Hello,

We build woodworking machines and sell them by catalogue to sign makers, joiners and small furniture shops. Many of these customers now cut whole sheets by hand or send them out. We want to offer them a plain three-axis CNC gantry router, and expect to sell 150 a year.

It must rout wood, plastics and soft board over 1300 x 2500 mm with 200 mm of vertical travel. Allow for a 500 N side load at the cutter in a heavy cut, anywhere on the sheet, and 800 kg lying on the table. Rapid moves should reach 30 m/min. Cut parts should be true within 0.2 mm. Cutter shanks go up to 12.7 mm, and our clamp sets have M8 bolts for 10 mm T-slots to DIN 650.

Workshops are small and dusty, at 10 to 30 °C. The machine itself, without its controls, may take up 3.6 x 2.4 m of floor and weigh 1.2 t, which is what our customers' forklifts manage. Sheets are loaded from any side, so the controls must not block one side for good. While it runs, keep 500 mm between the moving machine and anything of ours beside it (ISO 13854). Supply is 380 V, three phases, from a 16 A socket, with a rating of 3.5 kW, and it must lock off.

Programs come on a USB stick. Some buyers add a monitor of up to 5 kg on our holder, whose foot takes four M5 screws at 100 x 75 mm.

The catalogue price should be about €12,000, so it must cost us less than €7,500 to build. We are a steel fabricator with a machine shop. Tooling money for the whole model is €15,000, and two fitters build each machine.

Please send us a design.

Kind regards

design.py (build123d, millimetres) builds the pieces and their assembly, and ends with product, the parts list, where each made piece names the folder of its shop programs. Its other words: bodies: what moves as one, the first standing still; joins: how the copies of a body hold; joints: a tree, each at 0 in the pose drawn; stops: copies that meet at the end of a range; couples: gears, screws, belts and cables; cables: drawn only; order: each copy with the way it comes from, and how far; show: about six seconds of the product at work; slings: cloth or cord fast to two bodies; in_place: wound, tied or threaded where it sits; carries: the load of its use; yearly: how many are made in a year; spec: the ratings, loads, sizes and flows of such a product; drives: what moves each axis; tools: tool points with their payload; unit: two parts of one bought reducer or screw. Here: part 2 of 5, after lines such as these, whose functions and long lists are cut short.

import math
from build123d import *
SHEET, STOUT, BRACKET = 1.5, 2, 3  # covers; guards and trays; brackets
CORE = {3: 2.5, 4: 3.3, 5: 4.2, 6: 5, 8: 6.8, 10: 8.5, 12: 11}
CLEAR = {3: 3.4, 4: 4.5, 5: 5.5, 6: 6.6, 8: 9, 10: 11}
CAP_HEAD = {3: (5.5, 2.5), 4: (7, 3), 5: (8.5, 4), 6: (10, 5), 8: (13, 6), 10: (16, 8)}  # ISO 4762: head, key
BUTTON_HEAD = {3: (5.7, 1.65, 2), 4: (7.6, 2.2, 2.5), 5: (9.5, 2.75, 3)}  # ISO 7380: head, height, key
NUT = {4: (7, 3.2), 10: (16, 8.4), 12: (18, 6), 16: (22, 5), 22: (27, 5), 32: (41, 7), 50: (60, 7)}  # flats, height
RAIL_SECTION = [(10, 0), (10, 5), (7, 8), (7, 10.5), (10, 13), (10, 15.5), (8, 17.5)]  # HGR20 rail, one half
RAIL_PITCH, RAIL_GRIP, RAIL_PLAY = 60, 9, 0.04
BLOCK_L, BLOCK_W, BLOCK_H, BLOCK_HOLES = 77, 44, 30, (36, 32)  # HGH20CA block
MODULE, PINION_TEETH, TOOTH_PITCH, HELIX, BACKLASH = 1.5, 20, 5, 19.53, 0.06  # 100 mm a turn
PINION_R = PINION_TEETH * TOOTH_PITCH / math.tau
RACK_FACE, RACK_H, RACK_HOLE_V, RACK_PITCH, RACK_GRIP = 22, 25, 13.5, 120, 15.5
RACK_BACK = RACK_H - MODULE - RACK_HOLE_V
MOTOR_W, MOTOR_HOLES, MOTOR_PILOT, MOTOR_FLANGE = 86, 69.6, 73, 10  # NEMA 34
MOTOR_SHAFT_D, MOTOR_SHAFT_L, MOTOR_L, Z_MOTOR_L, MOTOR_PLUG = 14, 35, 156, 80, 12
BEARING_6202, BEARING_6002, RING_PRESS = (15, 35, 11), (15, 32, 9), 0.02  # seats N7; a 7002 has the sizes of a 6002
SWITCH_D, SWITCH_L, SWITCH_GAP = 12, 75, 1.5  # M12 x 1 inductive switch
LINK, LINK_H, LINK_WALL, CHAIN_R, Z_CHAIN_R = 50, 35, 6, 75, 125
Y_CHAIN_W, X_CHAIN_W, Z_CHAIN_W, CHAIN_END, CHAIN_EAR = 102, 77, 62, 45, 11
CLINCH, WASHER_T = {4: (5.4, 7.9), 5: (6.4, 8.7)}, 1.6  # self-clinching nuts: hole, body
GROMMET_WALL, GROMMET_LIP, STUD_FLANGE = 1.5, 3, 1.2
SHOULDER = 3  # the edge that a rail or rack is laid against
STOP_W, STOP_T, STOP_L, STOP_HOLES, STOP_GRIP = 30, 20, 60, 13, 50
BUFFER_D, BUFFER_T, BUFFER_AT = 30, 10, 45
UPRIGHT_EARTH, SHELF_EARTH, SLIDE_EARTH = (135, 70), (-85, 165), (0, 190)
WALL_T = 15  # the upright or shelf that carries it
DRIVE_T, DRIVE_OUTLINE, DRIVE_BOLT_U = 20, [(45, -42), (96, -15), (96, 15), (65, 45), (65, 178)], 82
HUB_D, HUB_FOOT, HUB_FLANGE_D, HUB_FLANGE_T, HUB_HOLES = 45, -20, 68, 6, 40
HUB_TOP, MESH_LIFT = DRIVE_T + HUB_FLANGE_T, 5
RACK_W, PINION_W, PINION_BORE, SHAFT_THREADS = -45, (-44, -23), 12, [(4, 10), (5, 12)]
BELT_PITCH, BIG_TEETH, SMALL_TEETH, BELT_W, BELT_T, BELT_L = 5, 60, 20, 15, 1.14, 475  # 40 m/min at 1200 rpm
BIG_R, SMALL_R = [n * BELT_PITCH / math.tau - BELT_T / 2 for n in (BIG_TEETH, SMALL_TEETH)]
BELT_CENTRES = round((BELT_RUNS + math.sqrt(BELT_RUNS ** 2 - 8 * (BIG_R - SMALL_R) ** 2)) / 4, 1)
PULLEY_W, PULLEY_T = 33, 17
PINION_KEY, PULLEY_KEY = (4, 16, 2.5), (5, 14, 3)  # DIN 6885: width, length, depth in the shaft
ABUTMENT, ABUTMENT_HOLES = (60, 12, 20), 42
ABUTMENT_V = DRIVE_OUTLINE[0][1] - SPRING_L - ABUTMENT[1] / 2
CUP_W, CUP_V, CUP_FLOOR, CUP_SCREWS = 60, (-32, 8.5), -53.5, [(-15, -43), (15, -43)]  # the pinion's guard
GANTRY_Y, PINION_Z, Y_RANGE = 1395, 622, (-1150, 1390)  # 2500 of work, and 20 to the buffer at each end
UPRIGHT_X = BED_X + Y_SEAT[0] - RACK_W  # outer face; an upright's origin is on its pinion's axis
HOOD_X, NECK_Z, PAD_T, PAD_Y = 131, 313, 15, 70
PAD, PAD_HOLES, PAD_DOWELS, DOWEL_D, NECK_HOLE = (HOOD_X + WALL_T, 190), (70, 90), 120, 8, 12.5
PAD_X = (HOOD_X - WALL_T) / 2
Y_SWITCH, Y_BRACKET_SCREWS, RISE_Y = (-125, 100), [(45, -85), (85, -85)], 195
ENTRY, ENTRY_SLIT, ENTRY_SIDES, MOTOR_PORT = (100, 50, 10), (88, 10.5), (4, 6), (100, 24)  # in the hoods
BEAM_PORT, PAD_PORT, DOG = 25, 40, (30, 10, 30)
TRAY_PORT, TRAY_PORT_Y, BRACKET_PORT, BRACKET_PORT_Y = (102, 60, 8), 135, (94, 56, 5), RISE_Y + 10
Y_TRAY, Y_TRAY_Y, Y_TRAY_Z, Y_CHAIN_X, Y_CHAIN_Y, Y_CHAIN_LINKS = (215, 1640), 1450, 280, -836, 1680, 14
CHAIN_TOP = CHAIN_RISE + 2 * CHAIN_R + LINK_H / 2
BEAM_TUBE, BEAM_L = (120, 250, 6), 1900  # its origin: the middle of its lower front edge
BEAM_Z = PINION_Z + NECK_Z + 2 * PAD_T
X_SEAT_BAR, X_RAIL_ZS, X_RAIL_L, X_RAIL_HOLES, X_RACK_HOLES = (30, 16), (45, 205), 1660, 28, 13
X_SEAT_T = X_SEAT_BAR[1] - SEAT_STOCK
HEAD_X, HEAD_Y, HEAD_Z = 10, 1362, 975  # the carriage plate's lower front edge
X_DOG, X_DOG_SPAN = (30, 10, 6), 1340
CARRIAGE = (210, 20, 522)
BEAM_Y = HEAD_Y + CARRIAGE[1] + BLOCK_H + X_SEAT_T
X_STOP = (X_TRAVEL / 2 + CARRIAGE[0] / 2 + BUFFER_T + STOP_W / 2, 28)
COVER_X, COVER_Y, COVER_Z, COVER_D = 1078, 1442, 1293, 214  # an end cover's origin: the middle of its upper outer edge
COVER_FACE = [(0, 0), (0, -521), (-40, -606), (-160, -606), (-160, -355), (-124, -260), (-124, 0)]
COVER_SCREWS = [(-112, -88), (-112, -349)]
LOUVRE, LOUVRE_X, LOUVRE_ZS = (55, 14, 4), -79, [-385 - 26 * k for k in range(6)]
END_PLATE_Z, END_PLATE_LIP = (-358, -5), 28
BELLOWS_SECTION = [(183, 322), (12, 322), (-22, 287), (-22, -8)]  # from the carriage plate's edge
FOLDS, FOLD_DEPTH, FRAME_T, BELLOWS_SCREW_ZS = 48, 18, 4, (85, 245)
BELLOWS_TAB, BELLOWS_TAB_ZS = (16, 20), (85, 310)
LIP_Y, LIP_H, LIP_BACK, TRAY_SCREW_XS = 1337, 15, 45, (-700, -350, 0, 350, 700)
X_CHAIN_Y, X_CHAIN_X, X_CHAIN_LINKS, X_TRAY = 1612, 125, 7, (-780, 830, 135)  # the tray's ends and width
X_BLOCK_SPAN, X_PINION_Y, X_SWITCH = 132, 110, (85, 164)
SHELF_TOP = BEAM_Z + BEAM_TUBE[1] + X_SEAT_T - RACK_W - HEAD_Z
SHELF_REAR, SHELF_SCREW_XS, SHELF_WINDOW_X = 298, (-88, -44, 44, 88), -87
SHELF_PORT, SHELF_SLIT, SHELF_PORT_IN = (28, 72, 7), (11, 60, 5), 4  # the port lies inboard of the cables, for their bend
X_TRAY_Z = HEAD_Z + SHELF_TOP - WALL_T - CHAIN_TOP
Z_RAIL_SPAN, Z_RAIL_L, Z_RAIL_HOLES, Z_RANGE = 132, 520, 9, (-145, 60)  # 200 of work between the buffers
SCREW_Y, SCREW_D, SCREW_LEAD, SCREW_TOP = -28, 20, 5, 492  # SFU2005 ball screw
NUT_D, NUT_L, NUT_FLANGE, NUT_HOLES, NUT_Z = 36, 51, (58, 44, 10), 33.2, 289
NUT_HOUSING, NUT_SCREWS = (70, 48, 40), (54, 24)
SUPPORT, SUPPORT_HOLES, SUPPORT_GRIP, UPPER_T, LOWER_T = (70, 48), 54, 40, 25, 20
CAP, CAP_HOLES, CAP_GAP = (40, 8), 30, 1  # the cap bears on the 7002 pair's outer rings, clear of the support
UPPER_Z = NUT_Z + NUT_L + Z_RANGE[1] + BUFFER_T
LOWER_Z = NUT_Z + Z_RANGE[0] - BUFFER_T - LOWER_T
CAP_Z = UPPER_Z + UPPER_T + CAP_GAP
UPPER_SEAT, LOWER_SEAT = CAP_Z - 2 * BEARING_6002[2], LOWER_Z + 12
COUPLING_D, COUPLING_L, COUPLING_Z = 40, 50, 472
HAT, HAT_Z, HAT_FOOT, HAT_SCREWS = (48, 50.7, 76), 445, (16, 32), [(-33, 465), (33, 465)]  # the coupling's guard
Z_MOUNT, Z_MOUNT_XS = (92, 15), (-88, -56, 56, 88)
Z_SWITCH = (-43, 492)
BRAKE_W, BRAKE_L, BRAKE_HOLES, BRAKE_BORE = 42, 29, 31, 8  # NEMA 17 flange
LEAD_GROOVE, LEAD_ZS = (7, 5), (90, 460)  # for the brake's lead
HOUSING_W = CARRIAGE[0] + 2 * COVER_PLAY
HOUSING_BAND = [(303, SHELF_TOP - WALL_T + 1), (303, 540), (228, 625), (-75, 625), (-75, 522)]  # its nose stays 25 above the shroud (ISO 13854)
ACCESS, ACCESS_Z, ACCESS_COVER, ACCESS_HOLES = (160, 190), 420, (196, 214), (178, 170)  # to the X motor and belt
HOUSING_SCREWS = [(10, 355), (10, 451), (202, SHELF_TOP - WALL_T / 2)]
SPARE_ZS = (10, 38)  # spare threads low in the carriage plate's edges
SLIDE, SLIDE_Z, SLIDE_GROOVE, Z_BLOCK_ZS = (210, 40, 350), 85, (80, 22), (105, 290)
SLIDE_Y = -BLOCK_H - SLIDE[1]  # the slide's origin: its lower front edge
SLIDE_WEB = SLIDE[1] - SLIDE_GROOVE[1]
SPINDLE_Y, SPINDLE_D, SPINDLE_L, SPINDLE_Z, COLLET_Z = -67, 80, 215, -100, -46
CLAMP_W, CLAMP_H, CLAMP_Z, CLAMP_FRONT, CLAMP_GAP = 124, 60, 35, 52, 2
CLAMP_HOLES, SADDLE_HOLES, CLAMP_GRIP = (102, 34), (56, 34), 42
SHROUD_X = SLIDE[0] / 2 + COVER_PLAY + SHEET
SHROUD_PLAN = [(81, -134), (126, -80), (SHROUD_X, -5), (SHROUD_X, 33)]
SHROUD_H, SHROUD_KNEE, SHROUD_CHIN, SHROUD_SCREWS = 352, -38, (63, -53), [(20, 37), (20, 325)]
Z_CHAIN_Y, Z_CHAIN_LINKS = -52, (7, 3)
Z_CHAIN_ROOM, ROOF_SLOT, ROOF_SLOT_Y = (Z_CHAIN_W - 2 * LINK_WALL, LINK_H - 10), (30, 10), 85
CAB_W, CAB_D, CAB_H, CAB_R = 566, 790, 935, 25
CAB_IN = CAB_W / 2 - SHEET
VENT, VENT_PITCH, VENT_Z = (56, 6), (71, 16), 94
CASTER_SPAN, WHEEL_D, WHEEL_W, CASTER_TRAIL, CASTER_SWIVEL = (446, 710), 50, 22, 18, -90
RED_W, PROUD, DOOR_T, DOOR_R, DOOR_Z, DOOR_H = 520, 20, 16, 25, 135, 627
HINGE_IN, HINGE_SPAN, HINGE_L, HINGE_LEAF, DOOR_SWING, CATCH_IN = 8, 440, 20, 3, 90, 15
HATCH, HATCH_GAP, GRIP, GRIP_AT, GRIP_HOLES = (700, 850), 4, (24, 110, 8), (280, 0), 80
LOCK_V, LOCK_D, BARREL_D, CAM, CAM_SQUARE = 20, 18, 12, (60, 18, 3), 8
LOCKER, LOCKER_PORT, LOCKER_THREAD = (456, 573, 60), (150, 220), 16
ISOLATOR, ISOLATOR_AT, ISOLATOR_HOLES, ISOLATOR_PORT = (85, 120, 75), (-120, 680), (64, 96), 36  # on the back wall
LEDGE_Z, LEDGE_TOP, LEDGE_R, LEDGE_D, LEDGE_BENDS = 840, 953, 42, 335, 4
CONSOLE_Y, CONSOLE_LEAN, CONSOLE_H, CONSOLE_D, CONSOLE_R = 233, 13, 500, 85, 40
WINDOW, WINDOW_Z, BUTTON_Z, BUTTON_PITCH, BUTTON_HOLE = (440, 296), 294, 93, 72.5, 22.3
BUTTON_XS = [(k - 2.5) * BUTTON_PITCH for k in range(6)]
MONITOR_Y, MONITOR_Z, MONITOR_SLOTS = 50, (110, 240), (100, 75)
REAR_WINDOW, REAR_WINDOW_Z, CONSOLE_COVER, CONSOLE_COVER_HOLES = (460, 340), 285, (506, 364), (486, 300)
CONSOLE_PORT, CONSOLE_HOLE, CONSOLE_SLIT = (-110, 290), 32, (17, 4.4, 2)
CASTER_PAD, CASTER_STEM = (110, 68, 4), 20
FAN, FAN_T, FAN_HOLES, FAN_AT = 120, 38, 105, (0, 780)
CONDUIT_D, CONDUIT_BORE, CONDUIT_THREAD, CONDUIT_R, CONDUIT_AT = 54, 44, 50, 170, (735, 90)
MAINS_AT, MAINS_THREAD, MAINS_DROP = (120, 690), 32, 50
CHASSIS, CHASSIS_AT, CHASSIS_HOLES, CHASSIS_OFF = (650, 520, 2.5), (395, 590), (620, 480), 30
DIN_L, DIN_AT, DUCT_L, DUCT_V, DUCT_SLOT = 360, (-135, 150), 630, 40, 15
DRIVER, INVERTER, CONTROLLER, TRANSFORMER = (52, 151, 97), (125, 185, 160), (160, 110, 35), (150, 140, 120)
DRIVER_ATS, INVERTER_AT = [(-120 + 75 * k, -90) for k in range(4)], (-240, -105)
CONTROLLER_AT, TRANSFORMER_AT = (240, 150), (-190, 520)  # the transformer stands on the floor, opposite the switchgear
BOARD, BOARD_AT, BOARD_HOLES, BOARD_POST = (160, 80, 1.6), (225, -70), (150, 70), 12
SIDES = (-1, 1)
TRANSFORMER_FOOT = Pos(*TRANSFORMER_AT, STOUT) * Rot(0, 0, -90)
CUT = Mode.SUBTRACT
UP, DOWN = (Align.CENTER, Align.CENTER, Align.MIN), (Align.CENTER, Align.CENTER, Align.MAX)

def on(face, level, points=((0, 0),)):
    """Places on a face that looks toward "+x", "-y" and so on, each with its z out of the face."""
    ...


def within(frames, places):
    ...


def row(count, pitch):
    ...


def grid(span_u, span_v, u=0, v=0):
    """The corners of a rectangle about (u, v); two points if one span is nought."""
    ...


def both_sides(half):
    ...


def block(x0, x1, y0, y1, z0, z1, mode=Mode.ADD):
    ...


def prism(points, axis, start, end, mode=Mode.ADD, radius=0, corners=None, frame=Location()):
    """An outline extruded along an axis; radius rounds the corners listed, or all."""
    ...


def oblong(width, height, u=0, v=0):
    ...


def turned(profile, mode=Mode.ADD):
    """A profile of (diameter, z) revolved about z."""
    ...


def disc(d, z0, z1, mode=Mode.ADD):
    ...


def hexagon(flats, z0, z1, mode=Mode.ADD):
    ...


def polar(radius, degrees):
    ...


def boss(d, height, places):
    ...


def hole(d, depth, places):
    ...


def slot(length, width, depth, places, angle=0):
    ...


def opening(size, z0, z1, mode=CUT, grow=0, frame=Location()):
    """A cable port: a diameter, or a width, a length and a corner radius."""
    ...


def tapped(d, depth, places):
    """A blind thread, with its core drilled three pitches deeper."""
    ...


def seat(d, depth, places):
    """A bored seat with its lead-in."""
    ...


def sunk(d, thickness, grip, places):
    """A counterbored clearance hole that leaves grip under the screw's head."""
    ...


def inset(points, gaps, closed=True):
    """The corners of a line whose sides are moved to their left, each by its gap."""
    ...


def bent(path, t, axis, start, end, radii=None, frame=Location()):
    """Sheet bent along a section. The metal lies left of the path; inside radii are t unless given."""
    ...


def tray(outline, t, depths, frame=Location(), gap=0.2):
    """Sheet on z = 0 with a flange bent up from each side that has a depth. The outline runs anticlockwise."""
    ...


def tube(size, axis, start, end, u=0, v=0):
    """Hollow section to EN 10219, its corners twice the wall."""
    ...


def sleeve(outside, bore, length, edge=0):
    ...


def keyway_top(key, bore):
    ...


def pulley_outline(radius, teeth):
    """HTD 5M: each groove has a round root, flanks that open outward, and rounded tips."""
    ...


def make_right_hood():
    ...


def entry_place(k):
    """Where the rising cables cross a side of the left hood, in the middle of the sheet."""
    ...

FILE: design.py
def make_left_hood():
    with BuildPart() as part:
        add(make_right_hood())
        mirror(about=Plane.YZ, mode=Mode.REPLACE)
        for k in ENTRY_SIDES:  # notches, so that the hood comes off and the cables stay
            prism(oblong(2 * ENTRY[0], ENTRY[1], ENTRY[0] / 2), "z", -SHEET / 2, SHEET / 2, CUT, frame=entry_place(k))
    return part.part


Y_CHAIN_SCREWS = grid(Y_CHAIN_W / 2, 0, Y_CHAIN_X + UPRIGHT_X, Y_CHAIN_Y - GANTRY_Y - CHAIN_END + 10)


def make_y_chain_bracket():
    """Hangs from the left upright and carries the chain's moving end."""
    floor, lane, end = Y_TRAY_Z + CHAIN_TOP - PINION_Z, Y_CHAIN_X + UPRIGHT_X, Y_CHAIN_Y - GANTRY_Y
    with BuildPart() as part:
        bent([(lane - 58, floor), (WALL_T + BRACKET, floor), (WALL_T + BRACKET, -70)], BRACKET, "y", 30, end - 15)
        opening(BRACKET_PORT, floor, floor + BRACKET, frame=Pos(lane, BRACKET_PORT_Y))
        hole(CLEAR[5], BRACKET, on("-z", floor, Y_CHAIN_SCREWS))
        hole(CLEAR[5], BRACKET, on("-x", WALL_T, Y_BRACKET_SCREWS))
    return part.part


X_DOGS = grid(X_DOG_SPAN, 0, X_SWITCH[0], HEAD_Y + X_SWITCH[1] - BEAM_Y)
LIP_SCREWS = [(x, LIP_BACK - 15) for x in TRAY_SCREW_XS]
X_TRAY_SCREW_Z = 45
X_TRAY_SCREWS = [(x, X_TRAY_Z + X_TRAY_SCREW_Z - BEAM_Z) for x in TRAY_SCREW_XS]


def make_beam():
    depth, height, wall = BEAM_TUBE
    with BuildPart() as part:
        tube(BEAM_TUBE, "x", -BEAM_L / 2, BEAM_L / 2, depth / 2, height / 2)
        hole(6, wall, on("+z", height, [p for side in SIDES for p in grid(STOP_HOLES, 0, side * X_STOP[0], X_STOP[1])]))
        hole(5, wall, on("-z", 0, LIP_SCREWS))
        pads = grid(2 * (UPRIGHT_X + PAD_X), 0, v=GANTRY_Y + PAD_Y - BEAM_Y)
        hole(BEAM_PORT, wall, on("-z", 0, pads))
        hole(CORE[10], wall, on("-z", 0, [p for x, y in pads for p in grid(*PAD_HOLES, x, y) if p[1] > y]))  # the pads' rear threads run out here
        hole(5, wall, on("+y", depth, X_TRAY_SCREWS))
    return part.part


def make_x_home_dog():
    """On the beam's top at each end: it covers the switch from 25 before the buffer to the end of the travel."""
    with BuildPart() as part:
        Box(*X_DOG, align=UP)
    return part.part


def beam_seat(length, thread, xs, edge):
    """A bar with a shoulder beyond edge, against which the rail or rack is laid."""
    with BuildPart() as part:
        Box(length, X_SEAT_BAR[0], X_SEAT_T, align=DOWN)
        block(-length / 2, length / 2, edge, math.copysign(X_SEAT_BAR[0] / 2, edge), 0, SHOULDER)
        hole(thread, X_SEAT_T, on("+z", 0, [(x, 0) for x in xs]))
    return part.part


def make_x_rail_seat():
    return beam_seat(X_RAIL_L, 5, row(X_RAIL_HOLES, RAIL_PITCH), -RAIL_SECTION[0][0])


def make_x_rack_seat():
    return beam_seat(X_RACK_HOLES * RACK_PITCH, 6, row(X_RACK_HOLES, RACK_PITCH), RACK_BACK)


END_PLATE_X = BEAM_L / 2 - COVER_X
BEAM_WAY = (GANTRY_Y + PAD_Y, BEAM_Z + BEAM_TUBE[1] / 2)  # the Y motors' cables inside the beam
END_PLATE_SCREWS = [(HEAD_Y + CARRIAGE[1] / 2 - COVER_Y, HEAD_Z + z - COVER_Z) for z in BELLOWS_SCREW_ZS]


def make_end_plate():
    """Closes the beam and carries bellows and end cover; pierced alike at front and back to serve both ends."""
    half, x = COVER_D / 2 - SHEET, END_PLATE_X
    with BuildPart() as part:
        bent([(x + END_PLATE_LIP, half), (x, half), (x, -half), (x + END_PLATE_LIP, -half)], BRACKET, "z", *END_PLATE_Z)
        hole(BEAM_PORT, BRACKET, on("-x", x, both_sides([(BEAM_WAY[0] - COVER_Y, BEAM_WAY[1] - COVER_Z)])))
        hole(CLEAR[5], BRACKET, on("-x", x, both_sides(END_PLATE_SCREWS)))
        hole(CLINCH[5][0], 2 * half, on("-y", -half, COVER_SCREWS))
    return part.part


def louvre():
    length, width, height = LOUVRE
    with BuildPart() as part:
        prism(both_sides([(length / 2, 0), (length / 2 - height, height)]), "y", -width / 2, width / 2)
        prism([(-width / 2, 0), (width / 2, 0), (-width / 2, height)], "x", -length / 2, length / 2, Mode.INTERSECT)
    return part.part


def louvre_places():
    return [Plane((LOUVRE_X, side * COVER_D / 2, z), (-side, 0, 0), (0, side, 0)).location for side in SIDES for z in LOUVRE_ZS]


def make_end_cover():
    """Louvred at front and back, so that one piece serves both ends."""
    half, heel = COVER_D / 2, 2 * SHEET
    _, knee, toe, sole, *edge, top = COVER_FACE
    face = [(-2 * heel, -2 * heel), (-2 * heel, knee[1] + heel), (-2 * heel, knee[1] - 12), toe, sole, *edge, top, (-2 * heel, 0)]
    with BuildPart() as part:
        bent([sole, toe, knee, (0, 0), top], SHEET, "y", heel - half, half - heel)
        bent([(-2 * heel, -half), (0, -half), (0, half), (-2 * heel, half)], SHEET, "z", knee[1] + heel, -heel)
        block(top[0], -2 * heel, SHEET + 0.2 - half, half - SHEET - 0.2, -SHEET, 0)
        for y in (-half, half - SHEET):
            prism(face, "y", y, y + SHEET)
        hole(CLEAR[6], COVER_D, on("-y", -half, COVER_SCREWS))
        hood = louvre()
        with Locations(*louvre_places()):
            add(hood)
        with Locations(*within(louvre_places(), Pos(0, 0, -SHEET))):
            add(hood, mode=CUT)
    return part.part


def make_bellows_tray():
    front, half = LIP_Y - BEAM_Y, BEAM_L / 2 - 1
    with BuildPart() as part:
        bent([(front, LIP_H), (front, -SHEET), (LIP_BACK, -SHEET)], SHEET, "x", -half, half)
        for side in SIDES:
            block(side * (UPRIGHT_X - WALL_T - 8), side * half, GANTRY_Y + PAD_Y - PAD[1] / 2 - 1 - BEAM_Y, LIP_BACK, -SHEET, 0, CUT)
        hole(CLEAR[6], SHEET, on("+z", 0, LIP_SCREWS))
    return part.part


def make_x_tray():
    left, right, width = X_TRAY
    with BuildPart() as part:
        bent([(0, 60), (0, 0), (width, 0), (width, 30)], STOUT, "x", left, right)
        hole(CLEAR[6], STOUT, on("-y", 0, [(x, X_TRAY_SCREW_Z) for x in TRAY_SCREW_XS]))
        hole(CLINCH[5][0], STOUT, on("-z", 0, grid(0, X_CHAIN_W + 2 * CHAIN_EAR, X_CHAIN_X, X_CHAIN_Y - BEAM_Y - BEAM_TUBE[0])))
    return part.part


# ---------------------------------------------------------------- carriage
X_BLOCKS = [(x, BEAM_Z + z - HEAD_Z) for z in X_RAIL_ZS for x in row(2, X_BLOCK_SPAN)]
X_BLOCK_SCREWS = [p for x, z in X_BLOCKS for p in grid(*BLOCK_HOLES, x, z)]
Z_RAIL_SCREWS = [(x, Z_RAIL_L / 2 + z) for x in row(2, Z_RAIL_SPAN) for z in row(Z_RAIL_HOLES, RAIL_PITCH)]
SUPPORT_SCREWS = grid(SUPPORT_HOLES, 0, v=LOWER_Z + LOWER_T / 2) + grid(SUPPORT_HOLES, 0, v=UPPER_Z + UPPER_T / 2)
SHELF_SCREWS = [(x, SHELF_TOP - WALL_T / 2) for x in SHELF_SCREW_XS]
Z_MOUNT_SCREWS = [(x, CARRIAGE[1] / 2) for x in Z_MOUNT_XS]
TAB_SCREWS = [(x, z) for x in row(2, CARRIAGE[0] - BELLOWS_TAB[0]) for z in BELLOWS_TAB_ZS]
X_BLOCK_GRIP, SHELF_GRIP = 15, 13


def make_carriage_plate():
    """Four HGH20CA blocks behind, two HGR20 rails in front."""
    width, t, height = CARRIAGE
    with BuildPart() as part:
        block(-width / 2, width / 2, 0, t, 0, height)
        sunk(5, t, X_BLOCK_GRIP, on("-y", 0, X_BLOCK_SCREWS))
        sunk(6, t, SHELF_GRIP, on("-y", 0, SHELF_SCREWS))
        hole(5, t, on("-y", 0, Z_RAIL_SCREWS + TAB_SCREWS))
        hole(6, t, on("-y", 0, SUPPORT_SCREWS))
        hole(SWITCH_D + 0.5, t, on("-y", 0, [Z_SWITCH]))
        hole(4, t, on("-y", 0, HAT_SCREWS))
        hole(11, t, on("-y", 0, [(0, LEAD_ZS[1])]))
        slot(LEAD_ZS[1] - LEAD_ZS[0] + LEAD_GROOVE[0], *LEAD_GROOVE, on("-y", 0, [(0, sum(LEAD_ZS) / 2)]), 90)
        tapped(8, 18, on("+z", height, Z_MOUNT_SCREWS))
        edge = HOUSING_SCREWS[:2] + [(t / 2, z) for z in SPARE_ZS]
        tapped(5, 10, on("+x", width / 2, edge) + on("-x", -width / 2, edge))
    return part.part


X_CHAIN_SCREWS = grid(0, X_CHAIN_W / 2, X_CHAIN_X - CHAIN_END + 10 - HEAD_X, X_CHAIN_Y - HEAD_Y)
SHELF_PORT_AT = Pos(SHELF_WINDOW_X + SHELF_PORT_IN, X_CHAIN_Y - HEAD_Y, -WALL_T)


def make_shelf():
    """Reaches over the beam and carries the X reducer."""
    width, front = CARRIAGE[:2]
    with BuildPart() as part:
        block(-width / 2, width / 2, front, SHELF_REAR, -WALL_T, 0)
        hole(HUB_D + 2 * MESH_LIFT, WALL_T, on("+z", 0, [(0, X_PINION_Y)]))
        opening(SHELF_PORT, 0, WALL_T, frame=SHELF_PORT_AT)
        hole(8, WALL_T, on("+z", 0, grid(2 * DRIVE_BOLT_U, 0, v=X_PINION_Y)))
        hole(6, WALL_T, on("+z", 0, grid(ABUTMENT_HOLES, 0, v=X_PINION_Y + ABUTMENT_V)))
        hole(5, WALL_T, on("+z", 0, [(u, X_PINION_Y + v) for u, v in CUP_SCREWS]))
        hole(SWITCH_D + 0.5, WALL_T, on("+z", 0, [X_SWITCH]))
        hole(CLEAR[5], WALL_T, on("+z", 0, X_CHAIN_SCREWS))
        hole(4, WALL_T, on("+z", 0, [SHELF_EARTH]))
        tapped(6, 14, on("-y", front, [(x, -WALL_T / 2) for x in SHELF_SCREW_XS]))
        edge = [(HOUSING_SCREWS[2][0], -WALL_T / 2)]
        tapped(5, 10, on("+x", width / 2, edge) + on("-x", -width / 2, edge))
    return part.part


def support(height):
    """A ball screw support with the outside sizes of a BK15 or BF15 block."""
    width, depth = SUPPORT
    with BuildPart() as part:
        block(-width / 2, width / 2, -SCREW_Y - depth, -SCREW_Y, 0, height)
        disc(24, 0, height, CUT)
        sunk(6, depth, SUPPORT_GRIP, on("-y", -SCREW_Y - depth, grid(SUPPORT_HOLES, 0, v=height / 2)))
    return part.part


def make_upper_support():
    with BuildPart() as part:
        add(support(UPPER_T))
        seat(BEARING_6002[1] - RING_PRESS, UPPER_Z + UPPER_T - UPPER_SEAT, on("+z", UPPER_T))  # the matched 7002 pair; the cap's four M4, at 1.5 N m, close its preload
        tapped(4, 10, on("+z", UPPER_T, grid(CAP_HOLES, CAP_HOLES)))
    return part.part


def make_lower_support():
    with BuildPart() as part:
        add(support(LOWER_T))
        seat(BEARING_6002[1] - RING_PRESS, LOWER_SEAT - LOWER_Z, on("-z", 0))  # one 6002 bearing
        tapped(3, 8, on("-z", 0, grid(BRAKE_HOLES, BRAKE_HOLES)))
    return part.part


def make_bearing_cap():
    with BuildPart() as part:
        prism(oblong(CAP[0], CAP[0]), "z", 0, CAP[1], radius=4)
        disc(27, 0, CAP[1], CUT)
        hole(CLEAR[4], CAP[1], on("-z", 0, grid(CAP_HOLES, CAP_HOLES)))
    return part.part


def make_nut_housing():
    """Takes the SFU2005 nut."""
    with BuildPart() as part:
        Box(*NUT_HOUSING, align=UP)
        seat(NUT_D, NUT_HOUSING[2], on("-z", 0))
        tapped(6, 13, on("-z", 0, grid(NUT_HOLES, NUT_HOLES)))
        tapped(6, 12, on("-y", -NUT_HOUSING[1] / 2, grid(*NUT_SCREWS, v=NUT_HOUSING[2] / 2)))
    return part.part


def make_z_motor_mount():
    """Takes a NEMA 34 flange."""
    depth, t = Z_MOUNT
    with BuildPart() as part:
        block(-CARRIAGE[0] / 2, CARRIAGE[0] / 2, CARRIAGE[1] - depth, CARRIAGE[1], 0, t)
        seat(MOTOR_PILOT, t, on("+z", t, [(0, SCREW_Y)]))
        hole(6, t, on("+z", t, grid(MOTOR_HOLES, MOTOR_HOLES, v=SCREW_Y)))
        hole(CLEAR[8], t, on("+z", t, Z_MOUNT_SCREWS))
    return part.part


def make_coupling_guard():
    """A hat section, its feet cut short for the home switch."""
    (width, depth, height), (foot, foot_h) = HAT, HAT_FOOT
    inner, tip = width / 2 - SHEET, width / 2 + foot
    with BuildPart() as part:
        bent(both_sides([(tip, 0), (inner, 0), (inner, SHEET - depth)]), SHEET, "z", 0, height)
        block(-tip, tip, -4 * SHEET, 0, foot_h, height, CUT)
        hole(CLEAR[4], SHEET, on("+y", 0, [(x, z - HAT_Z) for x, z in HAT_SCREWS]))
    return part.part


def make_housing_side():
    rear_foot, nose = HOUSING_BAND[0], HOUSING_BAND[-1]
    notch_y, notch_z = BELLOWS_SECTION[0][0] + 5, BELLOWS_SECTION[0][1] + 1
    outline = [*HOUSING_BAND, (0, nose[1]), (0, notch_z), (notch_y, notch_z), (notch_y, rear_foot[1])]
    with BuildPart() as part:
        prism(outline, "x", -SHEET / 2, SHEET / 2, radius=2 * SHEET, corners=HOUSING_BAND[1:4])
        hole(CLEAR[5], SHEET, on("+x", SHEET / 2, HOUSING_SCREWS))
    return part.part


Z_ANCHOR = (0, SLIDE_Y + Z_CHAIN_Y + 2 * Z_CHAIN_R, HOUSING_BAND[2][1])


def chain_port(y, z, size):
    """An opening in a top sheet for the Z chain, with holes for two M5 clinch nuts."""
    prism(oblong(*size, v=y), "z", z - SHEET, z, CUT, radius=1)
    hole(CLINCH[5][0], SHEET, on("+z", z, grid(Z_CHAIN_W + 2 * CHAIN_EAR, 0, v=y)))


def make_housing_band():
    with BuildPart() as part:
        bent(HOUSING_BAND, SHEET, "x", -HOUSING_W / 2, HOUSING_W / 2)
        chain_port(*Z_ANCHOR[1:], (Z_CHAIN_W + 4, LINK_H + 3))
        slot(*ROOF_SLOT, SHEET, on("+z", Z_ANCHOR[2], [(0, ROOF_SLOT_Y)]))
        back = HOUSING_BAND[0][0]
        prism(oblong(*ACCESS, v=ACCESS_Z), "y", back - SHEET, back, CUT, radius=8)
        hole(CLINCH[5][0], SHEET, on("+y", back, grid(*ACCESS_HOLES, v=ACCESS_Z)))
    return part.part


def make_access_cover():
    with BuildPart() as part:
        prism(oblong(*ACCESS_COVER), "y", 0, SHEET, radius=8)
        hole(CLEAR[5], SHEET, on("-y", 0, grid(*ACCESS_HOLES)))
    return part.part


# ---------------------------------------------------------------- slide
Z_BLOCKS = [(x, z) for z in Z_BLOCK_ZS for x in row(2, Z_RAIL_SPAN)]
Z_BLOCK_SCREWS = [p for x, z in Z_BLOCKS for p in grid(*BLOCK_HOLES[::-1], x, z)]
NUT_HOUSING_SCREWS = grid(*NUT_SCREWS, v=NUT_Z + NUT_FLANGE[2] + NUT_HOUSING[2] / 2 - SLIDE_Z)
Z_BLOCK_GRIP, WEB_GRIP = 30, 10


def make_slide_plate():
    """A channel that straddles the ball screw, on four HGH20CA blocks."""
    width, t, height = SLIDE
    with BuildPart() as part:
        block(-width / 2, width / 2, 0, t, 0, height)
        block(-SLIDE_GROOVE[0] / 2, SLIDE_GROOVE[0] / 2, SLIDE_WEB, t, 0, height, CUT)
        sunk(5, t, Z_BLOCK_GRIP, on("-y", 0, Z_BLOCK_SCREWS))
        sunk(6, SLIDE_WEB, WEB_GRIP, on("-y", 0, NUT_HOUSING_SCREWS))
        sunk(8, SLIDE_WEB, WEB_GRIP, on("+y", SLIDE_WEB, grid(*SADDLE_HOLES, v=CLAMP_Z)))
        hole(4, SLIDE_WEB, on("-y", 0, [SLIDE_EARTH]))
        tapped(5, 10, on("+x", width / 2, SHROUD_SCREWS) + on("-x", -width / 2, SHROUD_SCREWS))
    return part.part


def make_spindle_saddle():
    with BuildPart() as part:
        block(-CLAMP_W / 2, CLAMP_W / 2, CLAMP_GAP / 2, -SPINDLE_Y, -CLAMP_H / 2, CLAMP_H / 2)
        disc(SPINDLE_D, -CLAMP_H / 2, CLAMP_H / 2, CUT)
        tapped(8, 20, on("-y", CLAMP_GAP / 2, grid(*CLAMP_HOLES)))
        tapped(8, 18, on("+y", -SPINDLE_Y, grid(*SADDLE_HOLES)))
    return part.part


def make_spindle_cap():
    with BuildPart() as part:
        block(-CLAMP_W / 2, CLAMP_W / 2, -CLAMP_FRONT, -CLAMP_GAP / 2, -CLAMP_H / 2, CLAMP_H / 2)
        disc(SPINDLE_D, -CLAMP_H / 2, CLAMP_H / 2, CUT)
        sunk(8, CLAMP_FRONT - CLAMP_GAP / 2, CLAMP_GRIP, on("-y", -CLAMP_FRONT, grid(*CLAMP_HOLES)))
    return part.part


SHROUD_PATH = [(-x, y) for x, y in reversed(SHROUD_PLAN)] + SHROUD_PLAN


def make_shroud():
    """Seven facets; the front three run down into a chin."""
    front, flank = [Vector(*p) for p in SHROUD_PLAN[:2]]
    facet, chin = (flank - front).length, SHROUD_CHIN[1]
    with BuildPart(mode=Mode.PRIVATE) as waste:
        block(front.X + 10, flank.X + 5, flank.Y, 40, chin, 0)
        slope = [(-4, chin), (facet + 4, chin), (facet + 4, 0), (facet - 4, 0), (4, SHROUD_KNEE), (-4, SHROUD_KNEE)]
        prism(slope, "y", -5, 5, frame=Plane(front, flank - front, (0, 0, 1)).location)
        prism([SHROUD_CHIN, (front.X, chin), (front.X, SHROUD_KNEE), (front.X - 7, SHROUD_KNEE)], "y", front.Y, front.Y + 3)
        mirror(about=Plane.YZ)
    with BuildPart() as part:
        bent(SHROUD_PATH, SHEET, "z", chin, SHROUD_H - SHEET)
        add(waste.part, mode=CUT)
        hole(CLEAR[5], 2 * SHROUD_X, on("+x", SHROUD_X, SHROUD_SCREWS))
    return part.part


def make_shroud_top():
    half, back = SLIDE_GROOVE[0] / 2, SHROUD_PLAN[-1][1]
    with BuildPart() as part:
        prism(SHROUD_PATH + both_sides([(half, back), (half, SLIDE_WEB)]), "z", -SHEET, 0, radius=2)
        chain_port(Z_CHAIN_Y, 0, Z_CHAIN_ROOM)
    return part.part


# ---------------------------------------------------------------- cabinet
DOOR_MID = DOOR_Z + DOOR_H / 2
CATCH_X = RED_W / 2 - CATCH_IN
CASTERS = grid(*CASTER_SPAN, v=CAB_D / 2)


def make_cabinet_front():
    """Front and top in one sheet."""
    with BuildPart() as part:
        bent([(CAB_D, CAB_H), (0, CAB_H), (0, 0)], SHEET, "x", -CAB_IN, CAB_IN, [CAB_R])
        prism(oblong(RED_W - 80, DOOR_H - 70, v=DOOR_MID), "y", 0, SHEET, CUT, radius=10)
        slot(*VENT, SHEET, on("-y", 0, [(x, VENT_Z + z) for x in row(6, VENT_PITCH[0]) for z in row(3, VENT_PITCH[1])]))
        hole(CLEAR[5], SHEET, on("-y", 0, [(CATCH_X, DOOR_MID)]))
        opening(CONSOLE_HOLE, CAB_H - SHEET, CAB_H, frame=Pos(*CONSOLE_PORT))
    return part.part


def make_cabinet_back():
    """Floor and back in one sheet, with the fan's grille."""
    with BuildPart() as part:
        bent([(SHEET, 0), (CAB_D, 0), (CAB_D, CAB_H - SHEET)], STOUT, "x", -CAB_IN, CAB_IN)
        hole(10.5, STOUT, on("-z", 0, CASTERS))
        hole(MAINS_THREAD + 0.5, STOUT, on("-z", 0, [MAINS_AT]))
        hole(CLINCH[4][0], STOUT, within(TRANSFORMER_FOOT, on("+z", 0, ears(TRANSFORMER))))
        hole(CLEAR[4], STOUT, on("+y", CAB_D, grid(FAN_HOLES, FAN_HOLES, *FAN_AT) + grid(*ISOLATOR_HOLES, *ISOLATOR_AT)))
        hole(ISOLATOR_PORT, STOUT, on("+y", CAB_D, [ISOLATOR_AT]))
        for z in row(10, 11):
            slot(round(2 * math.sqrt(57 ** 2 - z ** 2)), 7, STOUT, on("+y", CAB_D, [(FAN_AT[0], FAN_AT[1] + z)]))
    return part.part


def make_locker():
    """A pan behind the front door: it holds the pendant, and walls that door off from the live gear."""
    with BuildPart() as part:
        tray(oblong(*LOCKER[:2]), SHEET, [LOCKER[2]] * 4)
        hole(LOCKER_THREAD + 0.5, SHEET, on("-z", 0, [LOCKER_PORT]))
    return part.part


def make_caster_pad():
    """Doubles the floor over a castor."""
    with BuildPart() as part:
        prism(oblong(*CASTER_PAD[:2]), "z", 0, CASTER_PAD[2], radius=6)
        disc(10.5, 0, CASTER_PAD[2], CUT)
    return part.part


def cabinet_side():
    with BuildPart() as part:
        prism(oblong(CAB_D, CAB_H, CAB_D / 2, CAB_H / 2), "x", -SHEET / 2, SHEET / 2, radius=CAB_R + SHEET, corners=[(0, CAB_H)])
    return part.part


def make_cabinet_right():
    with BuildPart() as part:
        add(cabinet_side())
        hole(CONDUIT_THREAD + 0.5, SHEET, on("+x", SHEET / 2, [CONDUIT_AT]))
    return part.part


def make_cabinet_left():
    with BuildPart() as part:
        add(cabinet_side())
        prism(oblong(HATCH[0] + 2 * HATCH_GAP, HATCH[1] + 2 * HATCH_GAP, CAB_D / 2, CAB_H / 2), "x", -SHEET, SHEET, CUT, radius=3)
    return part.part


def make_jamb():
    """A rebate behind each upright edge of the side door, for hinges and catch."""
    edge = HATCH[0] / 2
    with BuildPart() as part:
        bent([(edge - 23, PROUD), (edge + 8, PROUD), (edge + 8, SHEET), (edge + 30, SHEET)], SHEET, "z", -HATCH[1] / 2, HATCH[1] / 2)
        hole(CLEAR[5], SHEET, on("-y", PROUD, [(edge - CATCH_IN, 0)]))
    return part.part


def hinge_notches(x0, x1):
    """Clears the fixed hinge leaves; the notch's edge stops the door when it stands open."""
    for z in row(2, HINGE_SPAN):
        block(x0, x1, HINGE_IN - HINGE_LEAF / 2, DOOR_T, z - HINGE_L / 2 - 1, z + HINGE_L / 2 + 1, CUT)


def make_side_door():
    with BuildPart() as part:
        tray(oblong(*HATCH), SHEET, [DOOR_T] * 4, Rot(-90, 0, 0))
        hinge_notches(HATCH[0] / 2 - SHEET, HATCH[0] / 2)
        hole(CLEAR[4], SHEET, on("-y", 0, grid(0, GRIP_HOLES, -GRIP_AT[0], GRIP_AT[1])))
        hole(LOCK_D + 0.5, SHEET, on("-y", 0, [(-GRIP_AT[0], GRIP_AT[1] + LOCK_V)]))
    return part.part


def make_door():
    outline = oblong(RED_W, DOOR_H)
    with BuildPart() as part:
        bent([(DOOR_T, DOOR_H / 2), (0, DOOR_H / 2), (0, -DOOR_H / 2)], SHEET, "x", -RED_W / 2, RED_W / 2)
        prism(outline, "y", 0, DOOR_T, Mode.INTERSECT, radius=DOOR_R, corners=outline[:2])
    return part.part


def make_door_rim():
    half, top = RED_W / 2, DOOR_H / 2 - 2 * SHEET
    with BuildPart() as part:
        bent([(-half, top), (-half, -DOOR_H / 2), (half, -DOOR_H / 2), (half, top)], SHEET, "y", SHEET, DOOR_T, [DOOR_R - SHEET] * 2)
        hinge_notches(-half, SHEET - half)
    return part.part

def ledge_nose():
    """The desk's front edge is bumped round in facets."""
    step, y, z = 90 / LEDGE_BENDS, LEDGE_R - PROUD, LEDGE_TOP - CAB_H - LEDGE_R
    corners = [polar(LEDGE_R / math.cos(math.radians(step / 2)), 90 + (k + 0.5) * step) for k in range(LEDGE_BENDS)]
    return [(LEDGE_D, z + LEDGE_R), *[(y + u, z + v) for u, v in corners], (-PROUD, LEDGE_Z - CAB_H)]


def make_ledge():
    """The desk in front of the console; its origin is the cabinet's upper front edge."""
    top, foot = LEDGE_TOP - CAB_H, LEDGE_Z - CAB_H
    with BuildPart() as part:
        bent([(LEDGE_D, 0), *ledge_nose(), (0, foot)], SHEET, "x", -RED_W / 2, RED_W / 2)
        opening(CONSOLE_HOLE, top - SHEET, top, frame=Pos(*CONSOLE_PORT))
    return part.part


def make_ledge_cheek():
    top, foot, front, rear = LEDGE_TOP - CAB_H - SHEET, LEDGE_Z - CAB_H + SHEET, SHEET - PROUD, LEDGE_D - SHEET
    bends = [(rear, top), *inset(ledge_nose(), SHEET, False)[1:-1], (front, foot)]
    with BuildPart() as part:
        with BuildSketch(Plane.YZ) as outline:
            Polygon((rear, 0), *bends, (0, foot), (0, 0), align=None)
            for corner, radius in [((0, 0), CAB_R + SHEET)] + [(bend, SHEET) for bend in bends]:
                fillet(outline.vertices().sort_by_distance((*corner, 0))[0], radius)
        extrude(amount=SHEET / 2, both=True)
    return part.part


def console_plate(y):
    """Front or back of the console, inside its rim and standing on the ledge."""
    half, top = RED_W / 2 - SHEET, CONSOLE_H - SHEET
    outline = both_sides([(half, (y + SHEET) * math.tan(math.radians(CONSOLE_LEAN))), (half, top)])
    with BuildPart() as part:
        prism(outline, "y", y, y + SHEET, radius=CONSOLE_R - SHEET, corners=outline[1:3])
    return part.part


def make_console_face():
    with BuildPart() as part:
        add(console_plate(0))
        prism(oblong(*WINDOW, v=WINDOW_Z), "y", 0, SHEET, CUT, radius=2)
        hole(BUTTON_HOLE, SHEET, on("-y", 0, [(x, BUTTON_Z) for x in BUTTON_XS[:4]]))  # IEC 60947-5-1, 22 mm
        for x in BUTTON_XS[4:]:  # for USB A panel sockets
            prism(oblong(16, 9, x, BUTTON_Z), "y", 0, SHEET, CUT, radius=1)
            hole(CLEAR[3], SHEET, on("-y", 0, grid(30, 0, x, BUTTON_Z)))
    return part.part


def make_console_back():
    """A frame: the buyer's monitor goes in through it, and its screws are driven from behind."""
    with BuildPart() as part:
        add(console_plate(CONSOLE_D - SHEET))
        prism(oblong(*REAR_WINDOW, v=REAR_WINDOW_Z), "y", CONSOLE_D - SHEET, CONSOLE_D, CUT, radius=5)
        hole(CLINCH[5][0], SHEET, on("+y", CONSOLE_D, grid(*CONSOLE_COVER_HOLES, v=REAR_WINDOW_Z)))
    return part.part


def make_console_cover():
    with BuildPart() as part:
        prism(oblong(*CONSOLE_COVER), "y", 0, SHEET, radius=12)
        hole(CLEAR[5], SHEET, on("-y", 0, grid(*CONSOLE_COVER_HOLES)))
    return part.part


def make_console_rim():
    half = RED_W / 2
    with BuildPart() as part:
        bent([(half, 0), (half, CONSOLE_H), (-half, CONSOLE_H), (-half, 0)], SHEET, "y", 0, CONSOLE_D, [CONSOLE_R - SHEET] * 2)
        prism([(0, 0), (CONSOLE_D, 0), (CONSOLE_D, CONSOLE_D * math.tan(math.radians(CONSOLE_LEAN)))], "x", -half, half, CUT)
    return part.part


def make_monitor_bracket():
    """Its slots take the foot of the monitor's own holder."""
    half, (foot, top) = RED_W / 2 - SHEET, MONITOR_Z
    with BuildPart() as part:
        bent([(MONITOR_Y + 18, top), (MONITOR_Y, top), (MONITOR_Y, foot)], SHEET, "x", -half, half)
        slot(12, CLEAR[5], SHEET, on("-y", MONITOR_Y, grid(*MONITOR_SLOTS, v=(foot + top) / 2)))
    return part.part


def make_chassis_rail():
    with BuildPart() as part:
        bent([(-10, -BRACKET), (16, -BRACKET), (16, -CHASSIS_OFF), (40, -CHASSIS_OFF)], BRACKET, "x", -CHASSIS[0] / 2, CHASSIS[0] / 2)
        hole(CLINCH[5][0], BRACKET, on("+z", 0, grid(CHASSIS_HOLES[0], 0)))
    return part.part


def ears(size, u=0, v=0):
    """The fixing holes of a bought electrical unit."""
    return grid(size[0] - 20 if size[0] > 60 else 0, size[1] - 12, u, v)


UNITS = [*[(DRIVER, at) for at in DRIVER_ATS], (INVERTER, INVERTER_AT), (CONTROLLER, CONTROLLER_AT)]
UNIT_SCREWS = [p for size, at in UNITS for p in ears(size, *at)]
DIN_SCREWS, DUCT_SCREWS, EARTH_STUD = grid(DIN_L - 14, 0, *DIN_AT), [(u, DUCT_V) for u in row(3, 280)], (-270, 215)
GEAR_NUTS = UNIT_SCREWS + DIN_SCREWS + DUCT_SCREWS + [EARTH_STUD]


def make_chassis_plate():
    width, height, t = CHASSIS
    with BuildPart() as part:
        prism(oblong(width, height), "z", -t, 0, radius=5)
        hole(CLEAR[6], t, on("+z", 0, grid(*CHASSIS_HOLES)))
        hole(CLINCH[4][0], t, on("+z", 0, GEAR_NUTS))
        hole(4.2, t, on("+z", 0, grid(*BOARD_HOLES, *BOARD_AT)))  # for M3 clinch standoffs
    return part.part


def make_interface_board():
    with BuildPart() as part:
        Box(*BOARD, align=UP)
        hole(3.2, BOARD[2], on("-z", 0, grid(*BOARD_HOLES)))
    return part.part


# ---------------------------------------------------------------- bought parts
def make_cap_screw(d, length):
    head, key = CAP_HEAD[d]
    with BuildPart() as part:
        disc(d, -length, 0)
        disc(head, 0, d)
        hexagon(key, 0.45 * d, d, CUT)
    return part.part


def make_button_screw(d, length):
    head, height, key = BUTTON_HEAD[d]
    with BuildPart() as part:
        turned([(0, -length), (d, -length), (d, 0), (head, 0), (head, 0.2 * height), (0.45 * head, height), (0, height)])
        hexagon(key, 0.4 * height, height, CUT)
    return part.part


def make_hex_screw(length):
    with BuildPart() as part:
        disc(6, -length, 0)
        hexagon(10, 0, 4)
    return part.part


def make_set_screw(length):
    with BuildPart() as part:
        disc(5, -length, 0)
        hexagon(2.5, -2.3, 0, CUT)
    return part.part


def make_nut(d):
    flats, height = NUT[d]
    with BuildPart() as part:
        hexagon(flats, 0, height)
        disc(d, 0, height, CUT)
    return part.part


def make_nylon_nut(d):
    flats, height = NUT[d]
    with BuildPart() as part:
        add(make_nut(d))
        turned([(d, height), (flats - 1, height), (flats - 3, height + 3), (d, height + 3)])
    return part.part


def make_clinch_nut(d):
    shank, body = CLINCH[d]
    with BuildPart() as part:
        turned([(d, -0.9), (shank, -0.9), (shank, 0), (body, 0), (body, 2), (d, 2)])
    return part.part


def make_weld_stud():
    with BuildPart() as part:
        disc(10, 0, STUD_FLANGE)
        disc(4, STUD_FLANGE, STUD_FLANGE + 6)
    return part.part


def make_grommet(size, t):
    """Lines a port in a wall that lies between z = 0 and t."""
    with BuildPart() as part:
        opening(size, 0, t, Mode.ADD)
        for z in (-GROMMET_WALL, t):
            opening(size, z, z + GROMMET_WALL, Mode.ADD, GROMMET_LIP)
        opening(size, -GROMMET_WALL, t + GROMMET_WALL, CUT, -GROMMET_WALL)
    return part.part


def make_shelf_grommet():
    """Its slit diaphragm keeps fingers from the X belt."""
    with BuildPart() as part:
        add(make_grommet(SHELF_PORT, WALL_T))
        opening(SHELF_PORT, WALL_T, WALL_T + GROMMET_WALL, Mode.ADD)
        opening(SHELF_SLIT, WALL_T, WALL_T + GROMMET_WALL, frame=Pos(-SHELF_PORT_IN, 0))
    return part.part


def make_console_grommet():
    """Its diaphragm closes round the buttons' leads."""
    with BuildPart() as part:
        add(make_grommet(CONSOLE_HOLE, SHEET))
        opening(CONSOLE_HOLE, 0, SHEET, Mode.ADD)
        opening(CONSOLE_SLIT, 0, SHEET)
    return part.part


def make_cable_entry(k):
    """A split rubber block, grooved for the hood's notch; the cables part it where they rise through it."""
    (width, length, t), edge = ENTRY, -ENTRY[0] / 2 - GROMMET_LIP
    with BuildPart() as part:
        Box(width, length, SHEET)
        for side in SIDES:
            block(edge, width / 2, -length / 2 - GROMMET_LIP, length / 2 + GROMMET_LIP, side * SHEET / 2, side * t / 2)
        with Locations(Rot(*entry_place(k).inverse().orientation)):
            Box(*ENTRY_SLIT, 2 * length, mode=CUT)
    return part.part


def make_pin(d, length, edge=0):
    with BuildPart() as part:
        disc(d, 0, length)
        if edge:
            chamfer(part.edges().filter_by(GeomType.CIRCLE), edge)
    return part.part


def make_key(key):
    width, length, _ = key
    with BuildPart() as part:
        with BuildSketch():
            SlotOverall(length, width, rotation=90)
        extrude(amount=width)
    return part.part


def make_inner_ring(bearing):
    bore, outside, width = bearing
    return sleeve(bore + 0.32 * (outside - bore), bore, width)


def make_outer_ring(bearing):
    bore, outside, width = bearing
    return sleeve(outside, bore + 0.32 * (outside - bore) + 0.06, width, 0.3)


def make_rail(length, holes):
    top = RAIL_SECTION[-1][1]
    with BuildPart() as part:
        prism(both_sides(RAIL_SECTION), "x", -length / 2, length / 2)
        sunk(5, top, RAIL_GRIP, on("+z", top, [(x, 0) for x in row(holes, RAIL_PITCH)]))
    return part.part


def make_block():
    """Steel body, two end caps with wipers, and a grease nipple."""
    with BuildPart() as part:
        block(-25, 25, -BLOCK_W / 2, BLOCK_W / 2, 4.6, BLOCK_H)
        block(-BLOCK_L / 2, BLOCK_L / 2, 0.5 - BLOCK_W / 2, BLOCK_W / 2 - 0.5, 5, BLOCK_H - 1)
        boss(6, 8, on("+x", BLOCK_L / 2, [(0, 24)]))
        prism(inset(both_sides(RAIL_SECTION), -RAIL_PLAY), "x", -BLOCK_L, BLOCK_L, CUT)
        hole(5, 7, on("+z", BLOCK_H, grid(*BLOCK_HOLES)))
    return part.part


FLANK = math.tan(math.radians(20)) / math.cos(math.radians(HELIX))  # tangent of the transverse pressure angle
SKEW = math.tan(math.radians(HELIX))


def make_rack(holes):
    """Helical; its pitch line is the x axis, and its teeth point to -y."""
    half, root = holes * RACK_PITCH / 2, 1.25 * MODULE
    tip_w, root_w = TOOTH_PITCH / 4 - MODULE * FLANK, TOOTH_PITCH / 4 + root * FLANK
    teeth = [(x + u, v) for x in row(round(2 * half / TOOTH_PITCH) - 1, TOOTH_PITCH)
             for u, v in ((-root_w, root), (-tip_w, -MODULE), (tip_w, -MODULE), (root_w, root))]
    with BuildPart() as part:
        with BuildSketch(Pos(-RACK_FACE / 2 * SKEW, 0, 0)):
            add(Face(Wire.make_polygon([(-half, root), *teeth, (half, root), (half, RACK_H - MODULE), (-half, RACK_H - MODULE)])))
        extrude(amount=RACK_FACE * math.hypot(1, SKEW), dir=Vector(SKEW, 0, 1).normalized())
        sunk(6, RACK_FACE, RACK_GRIP, on("+z", RACK_FACE, [(x, RACK_HOLE_V) for x in row(holes, RACK_PITCH)]))
    return part.part


def make_pinion():
    """20 helical involute teeth; z = 0 is the middle of the rack's face."""
    base = PINION_R / math.hypot(1, FLANK)
    low, high = [w - RACK_W - RACK_FACE / 2 for w in PINION_W]

    def flank(radius, centre, side):
        roll = math.sqrt(max(radius / base, 1) ** 2 - 1)
        half = (TOOTH_PITCH / 2 - BACKLASH) / (2 * PINION_R) + FLANK - math.atan(FLANK) - roll + math.atan(roll)
        return polar(radius, centre + side * math.degrees(half))

    step, root, radii = 360 / PINION_TEETH, PINION_R - 1.25 * MODULE, (base, PINION_R, PINION_R + MODULE)
    with BuildPart() as part:
        with BuildSketch(Plane.XY.offset(low), mode=Mode.PRIVATE) as section:
            with BuildLine():
                for k in range(PINION_TEETH):
                    centre = 90 + (k + 0.5) * step - math.degrees(low * SKEW / PINION_R)
                    for side in SIDES:
                        ThreePointArc(*[flank(r, centre, side) for r in radii])
                    Line(flank(radii[2], centre, -1), flank(radii[2], centre, 1))
                    Polyline(flank(base, centre, 1), flank(root, centre, 1), flank(root, centre + step, -1), flank(base, centre + step, -1))
            make_face()
        add(Solid.extrude_linear_with_rotation(section.sketch.face(), (0, 0, low), (0, 0, high - low), -math.degrees((high - low) * SKEW / PINION_R)))
        disc(PINION_BORE, low, high, CUT)
        block(0, keyway_top(PINION_KEY, PINION_BORE), -PINION_KEY[0] / 2, PINION_KEY[0] / 2, low, high, CUT)
    return part.part


def make_small_pulley():
    """20 teeth, HTD 5M, flanged, with a set screw in its hub."""
    with BuildPart() as part:
        extrude(pulley_outline(SMALL_R, SMALL_TEETH), PULLEY_T, dir=(0, 0, 1))
        disc(36, -1, 0)
        disc(36, PULLEY_T, PULLEY_T + 1)
        disc(26, PULLEY_T, PULLEY_T + 9)
        disc(MOTOR_SHAFT_D, -1, PULLEY_T + 9, CUT)
        hole(5, 13, on("+x", 13, [(0, PULLEY_T + 5)]))
    return part.part


def make_belt():
    with BuildPart() as part:  # its back alone, without the teeth
        lean = math.degrees(math.asin((BIG_R - SMALL_R) / BELT_CENTRES))
        with BuildSketch():
            for grow, mode in ((BELT_T, Mode.ADD), (0, CUT)):
                (bu, bv), (su, sv) = polar(BIG_R + grow, lean), polar(SMALL_R + grow, lean)
                with BuildLine():
                    ThreePointArc((-bu, bv), (0, -BIG_R - grow), (bu, bv))
                    ThreePointArc((su, BELT_CENTRES + sv), (0, BELT_CENTRES + SMALL_R + grow), (-su, BELT_CENTRES + sv))
                    for side in SIDES:
                        Line((side * bu, bv), (side * su, BELT_CENTRES + sv))
                make_face(mode=mode)
        extrude(amount=BELT_W / 2, both=True)
    return part.part


def make_stator(length, plug):
    """NEMA 34 stepper: the flange's face is z = 0 and the shaft points down."""
    with BuildPart() as part:
        prism(oblong(MOTOR_W, MOTOR_W), "z", 0, length, radius=5)
        for corner in grid(MOTOR_W, MOTOR_W):
            prism(oblong(30, 30, *corner), "z", MOTOR_FLANGE, length, CUT, radius=6)
        disc(MOTOR_PILOT - 0.05, -1.6, 0)
        boss(16, MOTOR_PLUG, plug)
        hole(6.5, MOTOR_FLANGE, on("-z", 0, grid(MOTOR_HOLES, MOTOR_HOLES)))
        disc(MOTOR_SHAFT_D + 0.06, -2, length - 4, CUT)
        disc(52.2, 13.95, length - 13.95, CUT)
    return part.part


def make_rotor(length):
    with BuildPart() as part:
        disc(MOTOR_SHAFT_D - 0.02, -MOTOR_SHAFT_L, length - 5)
        disc(52, 14, length - 14)
        block(MOTOR_SHAFT_D / 2 - 1, MOTOR_SHAFT_D, -7, 7, -MOTOR_SHAFT_L, -5, CUT)
    return part.part


def make_ball_screw():
    """Brake stub, two k5 journals, M15 x 1 and the coupling's seat; a flat at each end."""
    bore, stub, tail, top = BEARING_6002[0], BRAKE_BORE - 0.02, LOWER_Z - BRAKE_L + 4, CAP_Z
    journal = bore + 0.009
    with BuildPart() as part:
        turned([(0, tail), (stub, tail), (stub, LOWER_Z + 2), (journal, LOWER_Z + 2), (journal, LOWER_SEAT), (SCREW_D, LOWER_SEAT), (SCREW_D, UPPER_SEAT),
                (journal, UPPER_SEAT), (journal, top - 2), (bore - 1.5, top - 2), (bore - 1.5, top), (bore, top), (bore, top + 16),
                (11.98, top + 16), (11.98, SCREW_TOP), (0, SCREW_TOP)])
        block(5, 7, -6, 6, COUPLING_Z, SCREW_TOP, CUT)
        block(stub / 2 - 1, stub, -4, 4, tail, LOWER_Z, CUT)
    return part.part


def make_brake_body():
    with BuildPart() as part:
        prism(oblong(BRAKE_W, BRAKE_W), "z", -BRAKE_L, 0, radius=4)
        disc(BRAKE_BORE + 2, -BRAKE_L + 2, 0, CUT)
        disc(24.1, -20.05, -3.95, CUT)
        hole(CLEAR[3], BRAKE_L, on("+z", 0, grid(BRAKE_HOLES, BRAKE_HOLES)))
    return part.part


def make_brake_hub():
    with BuildPart() as part:
        disc(24, -20, -4)
        disc(BRAKE_BORE, -20, -4, CUT)
        block(BRAKE_BORE / 2 - 1, BRAKE_BORE, -4, 4, -20, -4)
    return part.part


def make_ball_nut():
    flange, flats, t = NUT_FLANGE
    with BuildPart() as part:
        disc(flange, 0, t)
        Box(flange, flats, t, align=UP, mode=Mode.INTERSECT)
        disc(NUT_D - 0.04, t, NUT_L)
        disc(SCREW_D + 0.1, 0, NUT_L, CUT)
        hole(CLEAR[6], t, on("-z", 0, grid(NUT_HOLES, NUT_HOLES) + grid(NUT_HOLES * math.sqrt(2), 0)))
    return part.part


def make_lock_nut():
    with BuildPart() as part:
        disc(20, 0, 5)
        hexagon(22, 5, 14)
        disc(BEARING_6002[0], 0, 14, CUT)
    return part.part


def make_coupling():
    with BuildPart() as part:
        half = COUPLING_L / 2
        turned([(12, 0), (COUPLING_D, 0), (COUPLING_D, half - 5), (COUPLING_D - 3, half - 5), (COUPLING_D - 3, half + 5), (COUPLING_D, half + 5),
                (COUPLING_D, COUPLING_L), (MOTOR_SHAFT_D, COUPLING_L), (MOTOR_SHAFT_D, half), (12, half)])
        hole(5, COUPLING_D / 2, on("+x", COUPLING_D / 2, grid(0, COUPLING_L - 20, v=half)))
    return part.part


def make_buffer():
    with BuildPart() as part:
        turned([(CLEAR[4], 0), (BUFFER_D, 0), (BUFFER_D, BUFFER_T - 3), (BUFFER_D - 5, BUFFER_T), (9, BUFFER_T), (9, 4), (CLEAR[4], 4)])
    return part.part


SPINDLE_PORTS = [(0, -18), (-22, 14), (22, 14)]  # plug, water in, water out


def make_spindle_body():
    with BuildPart() as part:
        turned([(25.1, -10), (52, -10), (56, -6), (56, 0), (SPINDLE_D - 4, 0), (SPINDLE_D, 2), (SPINDLE_D, SPINDLE_L - 2), (SPINDLE_D - 4, SPINDLE_L),
                (0, SPINDLE_L), (0, SPINDLE_L - 19), (25.1, SPINDLE_L - 19), (25.1, 160.05), (38.4, 160.05), (38.4, 49.95), (25.1, 49.95)])
        boss(22, 30, on("+z", SPINDLE_L, SPINDLE_PORTS[:1]))
        boss(11, 30, on("+z", SPINDLE_L, SPINDLE_PORTS[1:]))
    return part.part


def make_spindle_shaft():
    """ER20 nose to DIN 6499: an 8 degree taper inside M25 x 1.5."""
    with BuildPart() as part:
        nose = COLLET_Z + 8
        turned([(20, nose), (25, nose), (25, 50), (38, 50), (38, 160), (25, 160), (25, SPINDLE_L - 20), (0, SPINDLE_L - 20),
                (0, nose + 30), (13.5, nose + 30), (13.5, nose + 23)])
        for side in SIDES:  # for the 21 mm holding spanner
            block(side * 10.5, side * 13, -13, 13, -21, -12, CUT)
    return part.part


def make_collet():
    with BuildPart() as part:
        turned([(6, 0), (15, 0), (20, 4), (20, 8), (13.5, 31), (6, 31)])
    return part.part


def make_collet_nut():
    with BuildPart() as part:
        hexagon(30, 0, 10)
        disc(34, 10, 22)
        turned([(15, 0), (28, 0), (34, 3), (34, 22), (25, 22), (25, 4), (20, 4)], Mode.INTERSECT)
    return part.part


def make_bellows(length, side):
    """Pleated cloth between two end frames: two tabs of the inner one lie on the carriage plate's front, and the outer one carries two clinch nuts."""
    def band(depth, t):
        return inset(BELLOWS_SECTION, depth, False) + inset(BELLOWS_SECTION, t, False)[::-1]

    step = (length - 2 * FRAME_T) / (2 * FOLDS)
    creases = [[(side * (FRAME_T + k * step), *p) for p in band(k % 2 * FOLD_DEPTH, k % 2 * FOLD_DEPTH + 1.5)] for k in range(2 * FOLDS + 1)]
    with BuildPart() as part:
        add(Solid.make_loft([Wire.make_polygon(crease) for crease in creases], ruled=True))
        for x in (0, length - FRAME_T):
            prism(band(0, [20, 26, 40, 0]), "x", side * x, side * (x + FRAME_T))
        for z in BELLOWS_TAB_ZS:
            block(-side * BELLOWS_TAB[0], side * FRAME_T, -STOUT, 0, z - BELLOWS_TAB[1] / 2, z + BELLOWS_TAB[1] / 2)
            hole(CLEAR[5], STOUT, on("+y", 0, [(-side * BELLOWS_TAB[0] / 2, z)]))
        hole(CLINCH[5][0], FRAME_T, on("-x" if side < 0 else "+x", side * length, [(CARRIAGE[1] / 2, z) for z in BELLOWS_SCREW_ZS]))
    return part.part
